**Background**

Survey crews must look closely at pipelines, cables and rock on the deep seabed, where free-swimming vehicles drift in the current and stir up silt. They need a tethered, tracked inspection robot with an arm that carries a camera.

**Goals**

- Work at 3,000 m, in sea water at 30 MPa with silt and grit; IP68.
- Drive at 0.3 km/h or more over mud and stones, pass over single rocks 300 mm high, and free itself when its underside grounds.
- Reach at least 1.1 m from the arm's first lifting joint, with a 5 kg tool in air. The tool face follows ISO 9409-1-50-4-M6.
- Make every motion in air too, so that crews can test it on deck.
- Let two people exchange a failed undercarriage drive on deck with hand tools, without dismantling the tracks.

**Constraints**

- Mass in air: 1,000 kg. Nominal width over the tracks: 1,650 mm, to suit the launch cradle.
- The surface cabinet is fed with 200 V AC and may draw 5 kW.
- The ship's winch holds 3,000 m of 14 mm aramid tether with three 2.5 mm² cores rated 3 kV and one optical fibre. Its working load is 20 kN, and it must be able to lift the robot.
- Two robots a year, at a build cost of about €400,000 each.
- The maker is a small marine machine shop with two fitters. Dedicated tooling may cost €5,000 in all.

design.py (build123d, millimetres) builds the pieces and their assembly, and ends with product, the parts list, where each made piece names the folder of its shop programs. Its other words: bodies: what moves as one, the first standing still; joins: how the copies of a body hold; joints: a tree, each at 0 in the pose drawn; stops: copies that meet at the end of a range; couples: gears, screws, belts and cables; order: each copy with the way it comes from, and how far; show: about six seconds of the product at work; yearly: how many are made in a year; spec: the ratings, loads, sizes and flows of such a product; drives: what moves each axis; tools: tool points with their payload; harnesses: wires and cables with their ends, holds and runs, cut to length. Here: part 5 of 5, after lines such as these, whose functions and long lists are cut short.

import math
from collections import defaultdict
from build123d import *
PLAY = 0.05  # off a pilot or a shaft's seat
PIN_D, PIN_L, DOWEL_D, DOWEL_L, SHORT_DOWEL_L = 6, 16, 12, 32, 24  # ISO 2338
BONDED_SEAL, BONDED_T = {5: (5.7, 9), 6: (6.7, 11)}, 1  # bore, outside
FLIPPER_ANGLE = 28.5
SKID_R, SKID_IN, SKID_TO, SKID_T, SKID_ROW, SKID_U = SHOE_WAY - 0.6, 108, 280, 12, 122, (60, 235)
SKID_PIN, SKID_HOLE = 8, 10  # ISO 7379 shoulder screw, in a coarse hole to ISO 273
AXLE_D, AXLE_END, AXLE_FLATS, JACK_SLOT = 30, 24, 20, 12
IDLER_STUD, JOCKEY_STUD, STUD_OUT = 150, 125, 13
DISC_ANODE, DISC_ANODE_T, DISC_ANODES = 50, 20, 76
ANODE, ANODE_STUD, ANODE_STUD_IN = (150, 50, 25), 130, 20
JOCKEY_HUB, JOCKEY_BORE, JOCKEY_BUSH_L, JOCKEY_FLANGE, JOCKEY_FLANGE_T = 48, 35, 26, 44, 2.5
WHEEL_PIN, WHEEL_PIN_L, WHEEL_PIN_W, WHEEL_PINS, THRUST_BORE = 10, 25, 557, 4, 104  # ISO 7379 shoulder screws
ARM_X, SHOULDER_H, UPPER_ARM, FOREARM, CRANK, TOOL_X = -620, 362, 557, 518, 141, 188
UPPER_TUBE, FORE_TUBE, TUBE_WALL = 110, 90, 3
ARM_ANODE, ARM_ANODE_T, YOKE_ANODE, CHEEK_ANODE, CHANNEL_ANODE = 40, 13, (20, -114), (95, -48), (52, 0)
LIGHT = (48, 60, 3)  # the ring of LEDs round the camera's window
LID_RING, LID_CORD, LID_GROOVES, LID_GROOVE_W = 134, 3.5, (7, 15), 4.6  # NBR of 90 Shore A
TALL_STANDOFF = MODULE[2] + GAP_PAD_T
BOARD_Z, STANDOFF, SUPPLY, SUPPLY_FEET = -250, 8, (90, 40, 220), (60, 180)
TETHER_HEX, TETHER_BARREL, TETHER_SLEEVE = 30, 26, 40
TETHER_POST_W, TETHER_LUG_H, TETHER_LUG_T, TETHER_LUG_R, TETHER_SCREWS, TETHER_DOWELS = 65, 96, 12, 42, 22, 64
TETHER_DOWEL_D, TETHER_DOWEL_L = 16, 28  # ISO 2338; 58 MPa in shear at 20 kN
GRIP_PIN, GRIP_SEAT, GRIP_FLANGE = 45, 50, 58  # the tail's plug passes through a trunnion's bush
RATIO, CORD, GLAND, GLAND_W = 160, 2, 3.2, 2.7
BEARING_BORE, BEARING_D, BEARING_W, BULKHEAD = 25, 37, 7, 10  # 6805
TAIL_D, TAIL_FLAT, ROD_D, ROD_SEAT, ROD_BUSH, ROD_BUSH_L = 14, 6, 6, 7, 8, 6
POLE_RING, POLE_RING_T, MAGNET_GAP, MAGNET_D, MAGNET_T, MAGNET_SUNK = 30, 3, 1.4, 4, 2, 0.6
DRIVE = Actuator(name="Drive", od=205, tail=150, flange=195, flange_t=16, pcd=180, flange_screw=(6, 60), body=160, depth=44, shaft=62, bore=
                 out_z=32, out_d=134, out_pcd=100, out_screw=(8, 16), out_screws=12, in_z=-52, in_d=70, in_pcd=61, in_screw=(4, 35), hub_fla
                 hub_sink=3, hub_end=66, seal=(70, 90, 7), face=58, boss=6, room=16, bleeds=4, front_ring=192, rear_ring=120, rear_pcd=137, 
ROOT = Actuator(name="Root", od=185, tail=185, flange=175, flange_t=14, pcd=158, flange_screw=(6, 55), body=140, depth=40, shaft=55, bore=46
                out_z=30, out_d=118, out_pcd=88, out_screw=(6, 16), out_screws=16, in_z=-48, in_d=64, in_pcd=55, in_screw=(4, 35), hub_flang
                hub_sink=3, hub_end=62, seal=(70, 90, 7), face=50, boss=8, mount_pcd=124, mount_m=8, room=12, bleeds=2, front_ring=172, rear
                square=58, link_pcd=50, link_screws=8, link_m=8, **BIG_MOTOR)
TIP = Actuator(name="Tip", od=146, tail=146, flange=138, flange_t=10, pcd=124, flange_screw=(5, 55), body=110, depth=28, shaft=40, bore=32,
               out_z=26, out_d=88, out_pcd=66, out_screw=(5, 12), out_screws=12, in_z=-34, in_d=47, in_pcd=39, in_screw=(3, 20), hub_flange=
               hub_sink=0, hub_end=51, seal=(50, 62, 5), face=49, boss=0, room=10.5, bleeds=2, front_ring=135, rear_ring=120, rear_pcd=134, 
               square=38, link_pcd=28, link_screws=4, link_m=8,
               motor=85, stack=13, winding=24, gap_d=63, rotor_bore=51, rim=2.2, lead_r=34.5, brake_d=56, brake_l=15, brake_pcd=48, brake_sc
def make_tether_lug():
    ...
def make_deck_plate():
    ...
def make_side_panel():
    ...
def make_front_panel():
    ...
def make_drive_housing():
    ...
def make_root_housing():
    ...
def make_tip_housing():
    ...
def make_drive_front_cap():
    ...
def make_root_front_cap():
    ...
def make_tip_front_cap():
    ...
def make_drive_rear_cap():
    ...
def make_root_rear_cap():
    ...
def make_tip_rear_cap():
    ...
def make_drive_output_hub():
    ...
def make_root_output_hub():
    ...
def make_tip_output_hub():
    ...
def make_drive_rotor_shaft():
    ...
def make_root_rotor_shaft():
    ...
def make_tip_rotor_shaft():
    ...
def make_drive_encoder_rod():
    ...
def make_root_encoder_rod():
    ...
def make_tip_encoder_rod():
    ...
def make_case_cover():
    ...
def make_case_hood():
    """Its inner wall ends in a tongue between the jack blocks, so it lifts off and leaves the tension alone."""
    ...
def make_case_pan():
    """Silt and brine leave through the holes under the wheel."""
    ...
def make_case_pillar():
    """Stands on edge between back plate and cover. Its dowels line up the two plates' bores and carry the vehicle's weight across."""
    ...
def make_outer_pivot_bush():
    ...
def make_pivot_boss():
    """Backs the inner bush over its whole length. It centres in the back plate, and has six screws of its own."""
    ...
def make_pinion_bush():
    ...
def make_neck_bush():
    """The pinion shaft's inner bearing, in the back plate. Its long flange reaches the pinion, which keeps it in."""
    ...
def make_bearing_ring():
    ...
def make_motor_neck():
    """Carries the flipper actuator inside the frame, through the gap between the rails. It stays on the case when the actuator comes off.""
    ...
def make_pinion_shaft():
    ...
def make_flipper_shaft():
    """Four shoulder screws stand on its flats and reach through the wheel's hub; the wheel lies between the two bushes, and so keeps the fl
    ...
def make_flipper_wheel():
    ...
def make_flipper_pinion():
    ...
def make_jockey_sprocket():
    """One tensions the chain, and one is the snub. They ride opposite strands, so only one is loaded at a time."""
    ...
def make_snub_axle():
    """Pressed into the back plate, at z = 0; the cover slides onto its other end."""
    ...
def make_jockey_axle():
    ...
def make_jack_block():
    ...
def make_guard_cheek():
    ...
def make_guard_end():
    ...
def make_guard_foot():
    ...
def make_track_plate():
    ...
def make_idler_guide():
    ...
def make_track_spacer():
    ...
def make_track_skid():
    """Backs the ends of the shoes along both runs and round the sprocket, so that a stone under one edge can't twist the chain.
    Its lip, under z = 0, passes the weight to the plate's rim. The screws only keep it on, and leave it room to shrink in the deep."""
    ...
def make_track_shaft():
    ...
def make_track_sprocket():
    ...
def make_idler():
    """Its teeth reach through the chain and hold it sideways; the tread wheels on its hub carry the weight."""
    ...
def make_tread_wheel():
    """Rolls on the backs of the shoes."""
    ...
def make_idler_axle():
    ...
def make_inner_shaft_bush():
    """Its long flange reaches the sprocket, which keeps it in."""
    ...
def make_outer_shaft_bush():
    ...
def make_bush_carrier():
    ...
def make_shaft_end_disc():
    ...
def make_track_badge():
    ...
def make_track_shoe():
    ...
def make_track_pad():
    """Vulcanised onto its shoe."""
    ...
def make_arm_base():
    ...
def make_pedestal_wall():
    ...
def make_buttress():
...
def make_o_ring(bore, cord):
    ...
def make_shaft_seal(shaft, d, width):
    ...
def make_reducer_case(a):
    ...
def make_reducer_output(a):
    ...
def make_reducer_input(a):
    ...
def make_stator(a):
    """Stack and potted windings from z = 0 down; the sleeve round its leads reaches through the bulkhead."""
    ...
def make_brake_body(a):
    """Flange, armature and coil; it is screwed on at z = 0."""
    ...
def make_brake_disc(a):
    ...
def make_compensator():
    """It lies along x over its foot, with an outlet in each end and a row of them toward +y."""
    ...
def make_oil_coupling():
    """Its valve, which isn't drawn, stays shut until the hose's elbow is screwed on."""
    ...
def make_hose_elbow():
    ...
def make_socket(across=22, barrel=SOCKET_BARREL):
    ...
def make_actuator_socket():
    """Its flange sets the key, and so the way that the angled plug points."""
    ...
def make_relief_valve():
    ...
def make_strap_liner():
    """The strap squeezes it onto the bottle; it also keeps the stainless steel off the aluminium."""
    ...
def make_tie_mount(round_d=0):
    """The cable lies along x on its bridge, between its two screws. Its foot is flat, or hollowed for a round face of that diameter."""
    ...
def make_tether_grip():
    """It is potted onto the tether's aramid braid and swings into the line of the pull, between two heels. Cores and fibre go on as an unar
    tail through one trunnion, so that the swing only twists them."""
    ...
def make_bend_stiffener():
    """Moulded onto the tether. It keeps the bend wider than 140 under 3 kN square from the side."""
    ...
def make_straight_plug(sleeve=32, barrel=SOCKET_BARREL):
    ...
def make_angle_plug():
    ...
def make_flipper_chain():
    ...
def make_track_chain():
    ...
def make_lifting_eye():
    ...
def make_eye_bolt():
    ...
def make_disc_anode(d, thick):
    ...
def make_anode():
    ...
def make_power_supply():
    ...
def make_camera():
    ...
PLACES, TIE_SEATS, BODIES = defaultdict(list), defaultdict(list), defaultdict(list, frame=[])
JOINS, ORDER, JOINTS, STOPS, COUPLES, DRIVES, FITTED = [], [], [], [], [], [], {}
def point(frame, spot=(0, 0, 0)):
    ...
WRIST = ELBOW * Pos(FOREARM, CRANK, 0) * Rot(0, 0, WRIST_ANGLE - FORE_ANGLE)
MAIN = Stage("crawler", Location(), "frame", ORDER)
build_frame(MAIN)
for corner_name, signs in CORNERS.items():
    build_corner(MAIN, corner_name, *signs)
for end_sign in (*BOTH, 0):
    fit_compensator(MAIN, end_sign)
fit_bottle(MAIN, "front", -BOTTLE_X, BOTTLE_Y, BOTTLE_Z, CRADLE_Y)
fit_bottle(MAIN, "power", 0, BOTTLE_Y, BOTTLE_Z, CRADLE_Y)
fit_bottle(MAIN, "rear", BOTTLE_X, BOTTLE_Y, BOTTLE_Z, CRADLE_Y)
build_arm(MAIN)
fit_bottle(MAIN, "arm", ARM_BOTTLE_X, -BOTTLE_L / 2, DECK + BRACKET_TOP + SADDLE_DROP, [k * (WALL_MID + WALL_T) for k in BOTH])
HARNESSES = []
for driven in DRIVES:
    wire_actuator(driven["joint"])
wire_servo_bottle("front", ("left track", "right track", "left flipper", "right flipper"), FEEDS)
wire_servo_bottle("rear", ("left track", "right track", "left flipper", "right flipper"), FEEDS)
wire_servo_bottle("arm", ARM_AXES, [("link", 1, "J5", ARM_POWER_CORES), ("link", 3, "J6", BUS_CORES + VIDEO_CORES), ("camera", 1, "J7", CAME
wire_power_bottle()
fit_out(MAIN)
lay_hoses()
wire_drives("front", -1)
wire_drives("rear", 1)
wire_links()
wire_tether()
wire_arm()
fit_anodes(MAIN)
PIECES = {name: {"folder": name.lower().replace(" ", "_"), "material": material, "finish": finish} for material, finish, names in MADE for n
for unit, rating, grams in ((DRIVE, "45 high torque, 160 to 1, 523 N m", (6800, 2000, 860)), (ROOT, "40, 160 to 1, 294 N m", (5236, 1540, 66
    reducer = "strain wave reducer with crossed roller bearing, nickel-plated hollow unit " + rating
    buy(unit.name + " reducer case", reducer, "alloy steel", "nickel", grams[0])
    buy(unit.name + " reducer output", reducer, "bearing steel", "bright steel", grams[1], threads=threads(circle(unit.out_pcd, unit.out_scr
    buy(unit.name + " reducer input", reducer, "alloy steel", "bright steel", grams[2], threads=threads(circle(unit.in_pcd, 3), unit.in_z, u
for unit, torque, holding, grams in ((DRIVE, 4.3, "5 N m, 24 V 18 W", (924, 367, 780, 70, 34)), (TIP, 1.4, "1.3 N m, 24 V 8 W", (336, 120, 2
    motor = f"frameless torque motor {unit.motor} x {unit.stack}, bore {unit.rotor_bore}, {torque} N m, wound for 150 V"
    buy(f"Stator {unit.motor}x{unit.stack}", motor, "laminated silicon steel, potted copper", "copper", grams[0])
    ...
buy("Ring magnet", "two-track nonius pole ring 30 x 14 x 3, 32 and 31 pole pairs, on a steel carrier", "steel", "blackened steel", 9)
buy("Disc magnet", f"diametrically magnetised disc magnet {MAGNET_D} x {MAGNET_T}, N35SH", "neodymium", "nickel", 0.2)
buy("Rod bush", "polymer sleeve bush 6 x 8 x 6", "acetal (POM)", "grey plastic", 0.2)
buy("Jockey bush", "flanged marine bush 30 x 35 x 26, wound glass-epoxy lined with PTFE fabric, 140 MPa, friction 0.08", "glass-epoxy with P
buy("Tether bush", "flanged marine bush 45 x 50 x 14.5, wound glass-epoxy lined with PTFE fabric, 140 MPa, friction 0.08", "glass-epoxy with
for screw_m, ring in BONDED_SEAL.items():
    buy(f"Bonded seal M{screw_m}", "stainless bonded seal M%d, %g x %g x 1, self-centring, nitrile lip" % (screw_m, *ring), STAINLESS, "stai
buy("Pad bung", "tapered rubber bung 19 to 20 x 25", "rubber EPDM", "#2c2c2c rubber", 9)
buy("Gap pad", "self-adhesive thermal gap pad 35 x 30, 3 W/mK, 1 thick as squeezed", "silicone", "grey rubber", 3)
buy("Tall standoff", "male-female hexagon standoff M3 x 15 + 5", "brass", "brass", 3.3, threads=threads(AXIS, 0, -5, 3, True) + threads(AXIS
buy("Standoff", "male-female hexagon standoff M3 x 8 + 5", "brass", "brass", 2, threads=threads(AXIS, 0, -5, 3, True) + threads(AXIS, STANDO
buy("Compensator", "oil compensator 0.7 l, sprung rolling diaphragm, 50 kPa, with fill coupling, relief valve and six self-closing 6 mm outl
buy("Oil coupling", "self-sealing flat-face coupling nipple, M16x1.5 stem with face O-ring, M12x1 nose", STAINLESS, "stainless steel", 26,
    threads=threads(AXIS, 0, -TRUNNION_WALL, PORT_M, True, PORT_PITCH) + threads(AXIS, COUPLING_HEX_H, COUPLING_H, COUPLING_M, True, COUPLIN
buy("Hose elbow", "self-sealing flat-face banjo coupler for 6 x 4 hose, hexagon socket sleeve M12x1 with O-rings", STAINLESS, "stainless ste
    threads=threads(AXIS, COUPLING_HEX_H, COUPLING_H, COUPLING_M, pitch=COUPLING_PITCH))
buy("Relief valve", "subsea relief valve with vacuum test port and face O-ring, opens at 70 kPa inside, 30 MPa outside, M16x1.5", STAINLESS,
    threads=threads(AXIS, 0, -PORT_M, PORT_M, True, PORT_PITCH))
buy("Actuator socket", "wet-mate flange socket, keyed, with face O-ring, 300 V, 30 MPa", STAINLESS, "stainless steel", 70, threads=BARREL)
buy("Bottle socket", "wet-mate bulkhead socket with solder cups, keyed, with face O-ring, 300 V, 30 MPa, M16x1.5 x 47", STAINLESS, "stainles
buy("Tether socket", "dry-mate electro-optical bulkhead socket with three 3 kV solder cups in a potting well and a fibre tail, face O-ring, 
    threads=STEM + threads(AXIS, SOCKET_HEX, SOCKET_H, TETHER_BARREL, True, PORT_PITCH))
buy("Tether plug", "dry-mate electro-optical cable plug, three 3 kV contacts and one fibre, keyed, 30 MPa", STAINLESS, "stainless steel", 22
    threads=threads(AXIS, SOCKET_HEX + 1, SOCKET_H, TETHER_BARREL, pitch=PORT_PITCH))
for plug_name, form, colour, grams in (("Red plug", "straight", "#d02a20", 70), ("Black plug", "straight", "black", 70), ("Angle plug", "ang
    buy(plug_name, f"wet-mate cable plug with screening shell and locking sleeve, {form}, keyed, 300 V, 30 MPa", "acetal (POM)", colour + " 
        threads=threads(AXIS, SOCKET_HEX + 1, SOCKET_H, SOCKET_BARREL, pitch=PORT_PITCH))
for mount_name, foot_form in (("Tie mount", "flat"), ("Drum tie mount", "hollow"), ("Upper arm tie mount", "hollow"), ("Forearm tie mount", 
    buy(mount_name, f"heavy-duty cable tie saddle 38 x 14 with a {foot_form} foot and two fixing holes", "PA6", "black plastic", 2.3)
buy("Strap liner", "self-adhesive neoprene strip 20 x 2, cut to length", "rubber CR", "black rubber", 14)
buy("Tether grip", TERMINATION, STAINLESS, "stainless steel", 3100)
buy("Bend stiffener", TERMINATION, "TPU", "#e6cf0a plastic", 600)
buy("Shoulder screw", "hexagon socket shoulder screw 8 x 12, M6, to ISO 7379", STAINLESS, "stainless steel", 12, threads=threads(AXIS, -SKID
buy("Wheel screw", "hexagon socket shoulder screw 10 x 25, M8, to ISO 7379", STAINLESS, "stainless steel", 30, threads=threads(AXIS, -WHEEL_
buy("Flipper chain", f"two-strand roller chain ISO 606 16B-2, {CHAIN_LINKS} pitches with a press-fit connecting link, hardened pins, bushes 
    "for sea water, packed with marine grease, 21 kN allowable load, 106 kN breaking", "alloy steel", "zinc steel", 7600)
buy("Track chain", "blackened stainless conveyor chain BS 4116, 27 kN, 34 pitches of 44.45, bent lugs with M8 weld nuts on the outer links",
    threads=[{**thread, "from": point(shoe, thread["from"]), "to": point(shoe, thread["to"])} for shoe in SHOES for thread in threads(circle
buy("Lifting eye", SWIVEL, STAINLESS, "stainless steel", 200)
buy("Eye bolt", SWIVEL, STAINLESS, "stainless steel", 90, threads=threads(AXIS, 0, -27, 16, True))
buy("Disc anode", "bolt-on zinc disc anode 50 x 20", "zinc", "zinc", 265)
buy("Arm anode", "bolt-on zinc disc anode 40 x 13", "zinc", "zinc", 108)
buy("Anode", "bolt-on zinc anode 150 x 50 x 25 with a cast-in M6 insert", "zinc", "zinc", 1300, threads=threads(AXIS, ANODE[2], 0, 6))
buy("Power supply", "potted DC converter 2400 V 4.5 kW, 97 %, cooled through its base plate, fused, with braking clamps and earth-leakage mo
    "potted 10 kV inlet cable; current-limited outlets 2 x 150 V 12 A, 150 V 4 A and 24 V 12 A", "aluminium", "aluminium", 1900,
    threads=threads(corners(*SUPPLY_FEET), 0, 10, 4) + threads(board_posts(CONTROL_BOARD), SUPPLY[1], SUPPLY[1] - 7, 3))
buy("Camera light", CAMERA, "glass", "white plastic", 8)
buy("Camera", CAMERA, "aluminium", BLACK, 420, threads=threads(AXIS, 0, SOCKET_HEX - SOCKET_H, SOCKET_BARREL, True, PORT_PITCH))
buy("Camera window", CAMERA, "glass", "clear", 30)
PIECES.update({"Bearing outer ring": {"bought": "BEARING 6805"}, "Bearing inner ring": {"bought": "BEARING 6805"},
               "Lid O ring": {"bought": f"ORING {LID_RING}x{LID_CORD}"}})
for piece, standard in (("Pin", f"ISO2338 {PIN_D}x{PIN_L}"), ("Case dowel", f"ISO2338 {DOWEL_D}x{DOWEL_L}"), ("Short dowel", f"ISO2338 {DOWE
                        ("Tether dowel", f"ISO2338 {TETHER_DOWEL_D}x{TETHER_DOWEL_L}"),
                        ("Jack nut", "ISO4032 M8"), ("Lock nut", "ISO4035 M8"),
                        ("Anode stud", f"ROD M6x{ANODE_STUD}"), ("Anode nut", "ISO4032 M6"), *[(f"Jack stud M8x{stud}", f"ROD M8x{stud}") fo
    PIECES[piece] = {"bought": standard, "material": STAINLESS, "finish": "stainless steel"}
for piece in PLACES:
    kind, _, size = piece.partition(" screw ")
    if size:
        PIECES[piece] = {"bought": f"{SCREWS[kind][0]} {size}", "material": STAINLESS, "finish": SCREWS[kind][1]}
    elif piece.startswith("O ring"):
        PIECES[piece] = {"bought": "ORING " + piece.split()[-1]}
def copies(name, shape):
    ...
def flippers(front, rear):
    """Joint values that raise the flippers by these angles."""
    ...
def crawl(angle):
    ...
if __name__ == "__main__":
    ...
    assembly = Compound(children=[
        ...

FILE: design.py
        *copies("Case pillar", make_case_pillar()),  # Case pillar
        *copies("Case dowel", make_pin(DOWEL_D, 0, DOWEL_L)),  # Case dowel
        *copies("Snub axle", make_snub_axle()),  # Snub axle
        *copies("Neck bush", make_neck_bush()),  # Neck bush
        *copies("Pivot boss", make_pivot_boss()),  # Pivot boss
        *copies("Pin", make_pin(PIN_D, 0, PIN_L)),  # Pin
        *copies("Drive rotor shaft", make_drive_rotor_shaft()),  # Drive rotor shaft
        *copies("Rod bush", make_ring(ROD_D + PLAY, ROD_BUSH + PLAY, ROD_BUSH_L)),  # Rod bush
        *copies("Rotor 115x25", make_ring(DRIVE.rotor_bore, DRIVE.gap_d - 1.2, DRIVE.stack)),  # Rotor 115x25
        *copies("Drive reducer input", make_reducer_input(DRIVE)),  # Drive reducer input
        *copies("Drive reducer output", make_reducer_output(DRIVE)),  # Drive reducer output
        *copies("Drive reducer case", make_reducer_case(DRIVE)),  # Drive reducer case
        *copies("Drive output hub", make_drive_output_hub()),  # Drive output hub
        *copies("Drive encoder rod", make_drive_encoder_rod()),  # Drive encoder rod
        *copies("Drive housing", make_drive_housing()),  # Drive housing
        *copies("Bearing outer ring", make_ring(28.8, BEARING_D, BEARING_W)),  # Bearing outer ring
        *copies("Bearing inner ring", make_ring(BEARING_BORE, 28.8, BEARING_W)),  # Bearing inner ring
        *copies("Stator 115x25", make_stator(DRIVE)),  # Stator 115x25
        *copies("O ring 160x2", make_o_ring(160, CORD)),  # O ring 160x2
        *copies("O ring 192x2", make_o_ring(192, CORD)),  # O ring 192x2
        *copies("Bonded seal M6", make_ring(*BONDED_SEAL[6], BONDED_T)),  # Bonded seal M6
        *copies("Bonded seal M5", make_ring(*BONDED_SEAL[5], BONDED_T)),  # Bonded seal M5
        *copies("Drive front cap", make_drive_front_cap()),  # Drive front cap
        *copies("Shaft seal 70x90", make_shaft_seal(*DRIVE.seal)),  # Shaft seal 70x90
        *copies("Brake 83 body", make_brake_body(DRIVE)),  # Brake 83 body
        *copies("Brake 83 disc", make_brake_disc(DRIVE)),  # Brake 83 disc
        *copies("Ring magnet", make_ring(TAIL_D, POLE_RING, POLE_RING_T)),  # Ring magnet
        *copies("Disc magnet", make_ring(0, MAGNET_D, MAGNET_T)),  # Disc magnet
        *copies("Standoff", make_standoff(STANDOFF)),  # Standoff
        *copies("Encoder board", make_encoder_board()),  # Encoder board
        *copies("Drive rear cap", make_drive_rear_cap()),  # Drive rear cap
        *copies("O ring 120x2", make_o_ring(120, CORD)),  # O ring 120x2
        *copies("Actuator socket", make_actuator_socket()),  # Actuator socket
        *copies("Oil coupling", make_oil_coupling()),  # Oil coupling
        *copies("Motor neck", make_motor_neck()),  # Motor neck
        *copies("Pinion shaft", make_pinion_shaft()),  # Pinion shaft
        *copies("Flipper pinion", make_flipper_pinion()),  # Flipper pinion
        *copies("Jockey axle", make_jockey_axle()),  # Jockey axle
        *copies("Jockey sprocket", make_jockey_sprocket()),  # Jockey sprocket
        *copies("Jockey bush", make_lined_bush(AXLE_D, JOCKEY_BORE, JOCKEY_FLANGE, JOCKEY_BUSH_L)),  # Jockey bush
        *copies("Case cover", make_case_cover()),  # Case cover
        *copies("Outer pivot bush", make_outer_pivot_bush()),  # Outer pivot bush
        *copies("Flipper shaft", make_flipper_shaft()),  # Flipper shaft
        *copies("Inner shaft bush", make_inner_shaft_bush()),  # Inner shaft bush
        *copies("Flipper wheel", make_flipper_wheel()),  # Flipper wheel
        *copies("Wheel screw", make_shoulder_screw(WHEEL_PIN, WHEEL_PIN_L)),  # Wheel screw
        *copies("Bearing ring", make_bearing_ring()),  # Bearing ring
        *copies("Pinion bush", make_pinion_bush()),  # Pinion bush
        *copies("Flipper chain", make_flipper_chain()),  # Flipper chain
        *copies("Case pan", make_case_pan()),  # Case pan
        *copies("Case hood", make_case_hood()),  # Case hood
        *copies("Jack block", make_jack_block()),  # Jack block
        *copies("Jack stud M8x125", make_pin(8, -JOCKEY_STUD, 0)),  # Jack stud M8x125
        *copies("Jack stud M8x150", make_pin(8, -IDLER_STUD, 0)),  # Jack stud M8x150
        *copies("Jack nut", make_nut(8)),  # Jack nut
        *copies("Lock nut", make_nut(8, thin=True)),  # Lock nut
        *copies("Guard end", make_guard_end()),  # Guard end
        *copies("Guard cheek", make_guard_cheek()),  # Guard cheek
        *copies("Guard foot", make_guard_foot()),  # Guard foot
        *copies("Track plate", make_track_plate()),  # Track plate
        *copies("Idler guide", make_idler_guide()),  # Idler guide
        *copies("Track spacer", make_track_spacer()),  # Track spacer
        *copies("Track skid", make_track_skid()),  # Track skid
        *copies("Shoulder screw", make_shoulder_screw(SKID_PIN, SKID_T)),  # Shoulder screw
        *copies("Track shaft", make_track_shaft()),  # Track shaft
        *copies("Track sprocket", make_track_sprocket()),  # Track sprocket
        *copies("Idler axle", make_idler_axle()),  # Idler axle
        *copies("Tread wheel", make_tread_wheel()),  # Tread wheel
        *copies("Idler", make_idler()),  # Idler
        *copies("Bush carrier", make_bush_carrier()),  # Bush carrier
        *copies("Outer shaft bush", make_outer_shaft_bush()),  # Outer shaft bush
        *copies("Track badge", make_track_badge()),  # Track badge
        *copies("Shaft end disc", make_shaft_end_disc()),  # Shaft end disc
        *copies("Track chain", make_track_chain()),  # Track chain
        *copies("Track shoe", make_track_shoe()),  # Track shoe
        *copies("Track pad", make_track_pad()),  # Track pad
        *copies("Pad bung", make_pad_bung()),  # Pad bung
        *copies("Disc anode", make_disc_anode(DISC_ANODE, DISC_ANODE_T)),  # Disc anode
        *copies("Arm anode", make_disc_anode(ARM_ANODE, ARM_ANODE_T)),  # Arm anode
        *copies("Compensator", make_compensator()),  # Compensator
        *copies("Bottle saddle", make_bottle_saddle()),  # Bottle saddle
        *copies("Socket lid", make_socket_lid()),  # Socket lid
        *copies("Lid O ring", make_o_ring(LID_RING, LID_CORD)),  # Lid O ring
        *copies("Bottle socket", make_socket()),  # Bottle socket
        *copies("Bottle tray", make_bottle_tray()),  # Bottle tray
        *copies("Heat bed", make_heat_bed()),  # Heat bed
        *copies("Gap pad", make_gap_pad()),  # Gap pad
        *copies("Tall standoff", make_standoff(TALL_STANDOFF)),  # Tall standoff
        *copies("Relief valve", make_relief_valve()),  # Relief valve
        *copies("Tether socket", make_socket(TETHER_HEX, TETHER_BARREL)),  # Tether socket
        *copies("Tie mount", make_tie_mount()),  # Tie mount
        *copies("Servo board", make_servo_board()),  # Servo board
        *copies("Arm servo board", make_arm_servo_board()),  # Arm servo board
        *copies("Bottle tube", make_bottle_tube()),  # Bottle tube
        *copies("Blind lid", make_blind_lid()),  # Blind lid
        *copies("Strap liner", make_strap_liner()),  # Strap liner
        *copies("Bottle strap", make_bottle_strap()),  # Bottle strap
        *copies("Power supply", make_power_supply()),  # Power supply
        *copies("Control board", make_control_board()),  # Control board
        *copies("Arm base", make_arm_base()),  # Arm base
        *copies("Pedestal wall", make_pedestal_wall()),  # Pedestal wall
        *copies("Buttress", make_buttress()),  # Buttress
        *copies("Root rotor shaft", make_root_rotor_shaft()),  # Root rotor shaft
        *copies("Root reducer input", make_reducer_input(ROOT)),  # Root reducer input
        *copies("Root reducer output", make_reducer_output(ROOT)),  # Root reducer output
        *copies("Root reducer case", make_reducer_case(ROOT)),  # Root reducer case
        *copies("Root output hub", make_root_output_hub()),  # Root output hub
        *copies("Root encoder rod", make_root_encoder_rod()),  # Root encoder rod
        *copies("Root housing", make_root_housing()),  # Root housing
        *copies("O ring 172x2", make_o_ring(172, CORD)),  # O ring 172x2
        *copies("Root front cap", make_root_front_cap()),  # Root front cap
        *copies("Root rear cap", make_root_rear_cap()),  # Root rear cap
        *copies("Pedestal top", make_pedestal_top()),  # Pedestal top
        *copies("Bottle bracket", make_bottle_bracket()),  # Bottle bracket
        *copies("Turret plate", make_turret_plate()),  # Turret plate
        *copies("Turret web", make_turret_web()),  # Turret web
        *copies("Near yoke", make_near_yoke()),  # Near yoke
        *copies("Far yoke", make_far_yoke()),  # Far yoke
        *copies("Shoulder near cheek", make_shoulder_near_cheek()),  # Shoulder near cheek
        *copies("Shoulder bridge", make_shoulder_bridge()),  # Shoulder bridge
        *copies("Tip rotor shaft", make_tip_rotor_shaft()),  # Tip rotor shaft
        *copies("Rotor 85x13", make_ring(TIP.rotor_bore, TIP.gap_d - 1.2, TIP.stack)),  # Rotor 85x13
        *copies("Tip reducer input", make_reducer_input(TIP)),  # Tip reducer input
        *copies("Tip reducer output", make_reducer_output(TIP)),  # Tip reducer output
        *copies("Tip reducer case", make_reducer_case(TIP)),  # Tip reducer case
        *copies("Tip output hub", make_tip_output_hub()),  # Tip output hub
        *copies("Tip encoder rod", make_tip_encoder_rod()),  # Tip encoder rod
        *copies("Tip housing", make_tip_housing()),  # Tip housing
        *copies("Stator 85x13", make_stator(TIP)),  # Stator 85x13
        *copies("O ring 135x2", make_o_ring(135, CORD)),  # O ring 135x2
        *copies("Tip front cap", make_tip_front_cap()),  # Tip front cap
        *copies("Shaft seal 50x62", make_shaft_seal(*TIP.seal)),  # Shaft seal 50x62
        *copies("Brake 56 body", make_brake_body(TIP)),  # Brake 56 body

        *copies("Brake 56 disc", make_brake_disc(TIP)),  # Brake 56 disc
        *copies("Tip rear cap", make_tip_rear_cap()),  # Tip rear cap
        *copies("Upper arm socket", make_upper_arm_socket()),  # Upper arm socket
        *copies("Upper arm saddle", make_upper_arm_saddle()),  # Upper arm saddle
        *copies("Upper arm tube", make_upper_arm_tube()),  # Upper arm tube
        *copies("Shoulder far cheek", make_shoulder_far_cheek()),  # Shoulder far cheek
        *copies("Trunnion bush", make_trunnion_bush()),  # Trunnion bush
        *copies("Elbow near cheek", make_elbow_near_cheek()),  # Elbow near cheek
        *copies("Cheek channel", make_cheek_channel()),  # Cheek channel
        *copies("Forearm socket", make_forearm_socket()),  # Forearm socket
        *copies("Forearm saddle", make_forearm_saddle()),  # Forearm saddle
        *copies("Forearm tube", make_forearm_tube()),  # Forearm tube
        *copies("Elbow far cheek", make_elbow_far_cheek()),  # Elbow far cheek
        *copies("Wrist near cheek", make_wrist_near_cheek()),  # Wrist near cheek
        *copies("Wrist far cheek", make_wrist_far_cheek()),  # Wrist far cheek
        *copies("Camera saddle", make_camera_saddle()),  # Camera saddle
        *copies("Camera", make_camera()),  # Camera
        *copies("Camera window", make_ring(0, 44, 7)),  # Camera window
        *copies("Camera light", make_ring(*LIGHT)),  # Camera light
        *copies("Camera cap", make_camera_cap()),  # Camera cap
        *copies("Camera plate", make_camera_plate()),  # Camera plate
        *copies("Deck plate", make_deck_plate()),  # Deck plate
        *copies("Side panel", make_side_panel()),  # Side panel
        *copies("Front panel", make_front_panel()),  # Front panel
        *copies("Lifting eye", make_lifting_eye()),  # Lifting eye
        *copies("Eye bolt", make_eye_bolt()),  # Eye bolt
        *copies("Anode", make_anode()),  # Anode
        *copies("Anode stud", make_pin(6, -ANODE_STUD, 0)),  # Anode stud
        *copies("Anode nut", make_nut(6)),  # Anode nut
        *copies("Hose elbow", make_hose_elbow()),  # Hose elbow
        *copies("Red plug", make_straight_plug()),  # Red plug
        *copies("Angle plug", make_angle_plug()),  # Angle plug
        *copies("Black plug", make_straight_plug()),  # Black plug
        *copies("Tether grip", make_tether_grip()),  # Tether grip
        *copies("Bend stiffener", make_bend_stiffener()),  # Bend stiffener
        *copies("Tether lug", make_tether_lug()),  # Tether lug
        *copies("Tether bush", make_lined_bush(GRIP_PIN, GRIP_SEAT, GRIP_FLANGE, TETHER_LUG_T + JOCKEY_FLANGE_T)),  # Tether bush
        *copies("Short dowel", make_pin(DOWEL_D, 0, SHORT_DOWEL_L)),  # Short dowel
        *copies("Tether dowel", make_pin(TETHER_DOWEL_D, 0, TETHER_DOWEL_L)),  # Tether dowel
        *copies("Tether plug", make_straight_plug(TETHER_SLEEVE, TETHER_BARREL)),  # Tether plug
        *copies("Camera plug", make_straight_plug(24)),  # Camera plug
        *copies("Drum tie mount", make_tie_mount(ROOT.od)),  # Drum tie mount
        *copies("Upper arm tie mount", make_tie_mount(UPPER_TUBE)),  # Upper arm tie mount
        *copies("Forearm tie mount", make_tie_mount(FORE_TUBE)),  # Forearm tie mount
        *copies("Black screw M10x35", make_button_screw(10, 35)),  # Black screw M10x35
        *copies("Bleed screw M6x10", make_button_screw(6, 10)),  # Bleed screw M6x10
        *copies("Button screw M10x25", make_button_screw(10, 25)),  # Button screw M10x25
        *copies("Button screw M10x30", make_button_screw(10, 30)),  # Button screw M10x30
        *copies("Button screw M6x12", make_button_screw(6, 12)),  # Button screw M6x12
        *copies("Button screw M6x16", make_button_screw(6, 16)),  # Button screw M6x16
        *copies("Cap screw M10x16", make_cap_screw(10, 16)),  # Cap screw M10x16
        *copies("Cap screw M10x25", make_cap_screw(10, 25)),  # Cap screw M10x25
        *copies("Cap screw M10x30", make_cap_screw(10, 30)),  # Cap screw M10x30
        *copies("Cap screw M10x35", make_cap_screw(10, 35)),  # Cap screw M10x35
        *copies("Cap screw M12x35", make_cap_screw(12, 35)),  # Cap screw M12x35
        *copies("Cap screw M12x40", make_cap_screw(12, 40)),  # Cap screw M12x40
        *copies("Cap screw M3x20", make_cap_screw(3, 20)),  # Cap screw M3x20
        *copies("Cap screw M3x6", make_cap_screw(3, 6)),  # Cap screw M3x6
        *copies("Cap screw M4x10", make_cap_screw(4, 10)),  # Cap screw M4x10
        *copies("Cap screw M4x12", make_cap_screw(4, 12)),  # Cap screw M4x12
        *copies("Cap screw M4x30", make_cap_screw(4, 30)),  # Cap screw M4x30
        *copies("Cap screw M4x35", make_cap_screw(4, 35)),  # Cap screw M4x35
        *copies("Cap screw M5x12", make_cap_screw(5, 12)),  # Cap screw M5x12
        *copies("Cap screw M5x45", make_cap_screw(5, 45)),  # Cap screw M5x45
        *copies("Cap screw M5x55", make_cap_screw(5, 55)),  # Cap screw M5x55
        *copies("Cap screw M6x100", make_cap_screw(6, 100)),  # Cap screw M6x100
        *copies("Cap screw M6x16", make_cap_screw(6, 16)),  # Cap screw M6x16
        *copies("Cap screw M6x20", make_cap_screw(6, 20)),  # Cap screw M6x20
        *copies("Cap screw M6x25", make_cap_screw(6, 25)),  # Cap screw M6x25
        *copies("Cap screw M6x30", make_cap_screw(6, 30)),  # Cap screw M6x30
        *copies("Cap screw M6x35", make_cap_screw(6, 35)),  # Cap screw M6x35
        *copies("Cap screw M6x45", make_cap_screw(6, 45)),  # Cap screw M6x45
        *copies("Cap screw M6x55", make_cap_screw(6, 55)),  # Cap screw M6x55
        *copies("Cap screw M6x60", make_cap_screw(6, 60)),  # Cap screw M6x60
        *copies("Cap screw M8x16", make_cap_screw(8, 16)),  # Cap screw M8x16
        *copies("Cap screw M8x20", make_cap_screw(8, 20)),  # Cap screw M8x20
        *copies("Cap screw M8x25", make_cap_screw(8, 25)),  # Cap screw M8x25
        *copies("Cap screw M8x30", make_cap_screw(8, 30)),  # Cap screw M8x30
        *copies("Deck screw M6x12", make_button_screw(6, 12)),  # Deck screw M6x12
        *copies("Sunk screw M4x10", make_sunk_screw(4, 10)),  # Sunk screw M4x10
        *copies("Sunk screw M4x16", make_sunk_screw(4, 16)),  # Sunk screw M4x16
        *copies("Sunk screw M6x16", make_sunk_screw(6, 16)),  # Sunk screw M6x16
        *copies("Sunk screw M6x25", make_sunk_screw(6, 25)),  # Sunk screw M6x25
        *copies("Sunk screw M8x20", make_sunk_screw(8, 20)),  # Sunk screw M8x20
        *copies("Sunk screw M8x25", make_sunk_screw(8, 25)),  # Sunk screw M8x25
        *copies("Tube screw M6x12", make_button_screw(6, 12)),  # Tube screw M6x12
    ])

product = {
    "name": "Deep-water flipper crawler with camera arm",
    "yearly": 2,
    "pieces": PIECES,
    "bodies": dict(BODIES),
    "joins": JOINS,
    "joints": JOINTS,
    "stops": STOPS,
    "couples": COUPLES,
    "drives": DRIVES,
    "tools": [{"on": FITTED["tool"], "at": point(WRIST, (TOOL_X, 0, 0)), "payload_kg": 5}],
    "harnesses": HARNESSES,
    "order": ORDER,
    "show": [
        {"move": {**crawl(120), "slew": 35, "shoulder": -45, "elbow": -15, "wrist": 30}, "seconds": 1.5},
        {"move": {**crawl(240), **flippers(front=75, rear=FLIPPER_ANGLE), "slew": -35, "wrist": 55}, "seconds": 2},
        {"move": {**crawl(360), **flippers(front=FLIPPER_ANGLE, rear=0), "slew": 0, "shoulder": 25, "elbow": 20, "wrist": -35}, "seconds": 1.5},
        {"move": {**flippers(front=0, rear=0), "shoulder": 0, "elbow": 0, "wrist": 0}, "seconds": 1},
    ],
    "spec": {"grams": 1000000, "size": [None, 1650, None], "volts": 200, "watts": 5000, "ip": 68},  # volts and watts at the surface cabinet's inlet
}
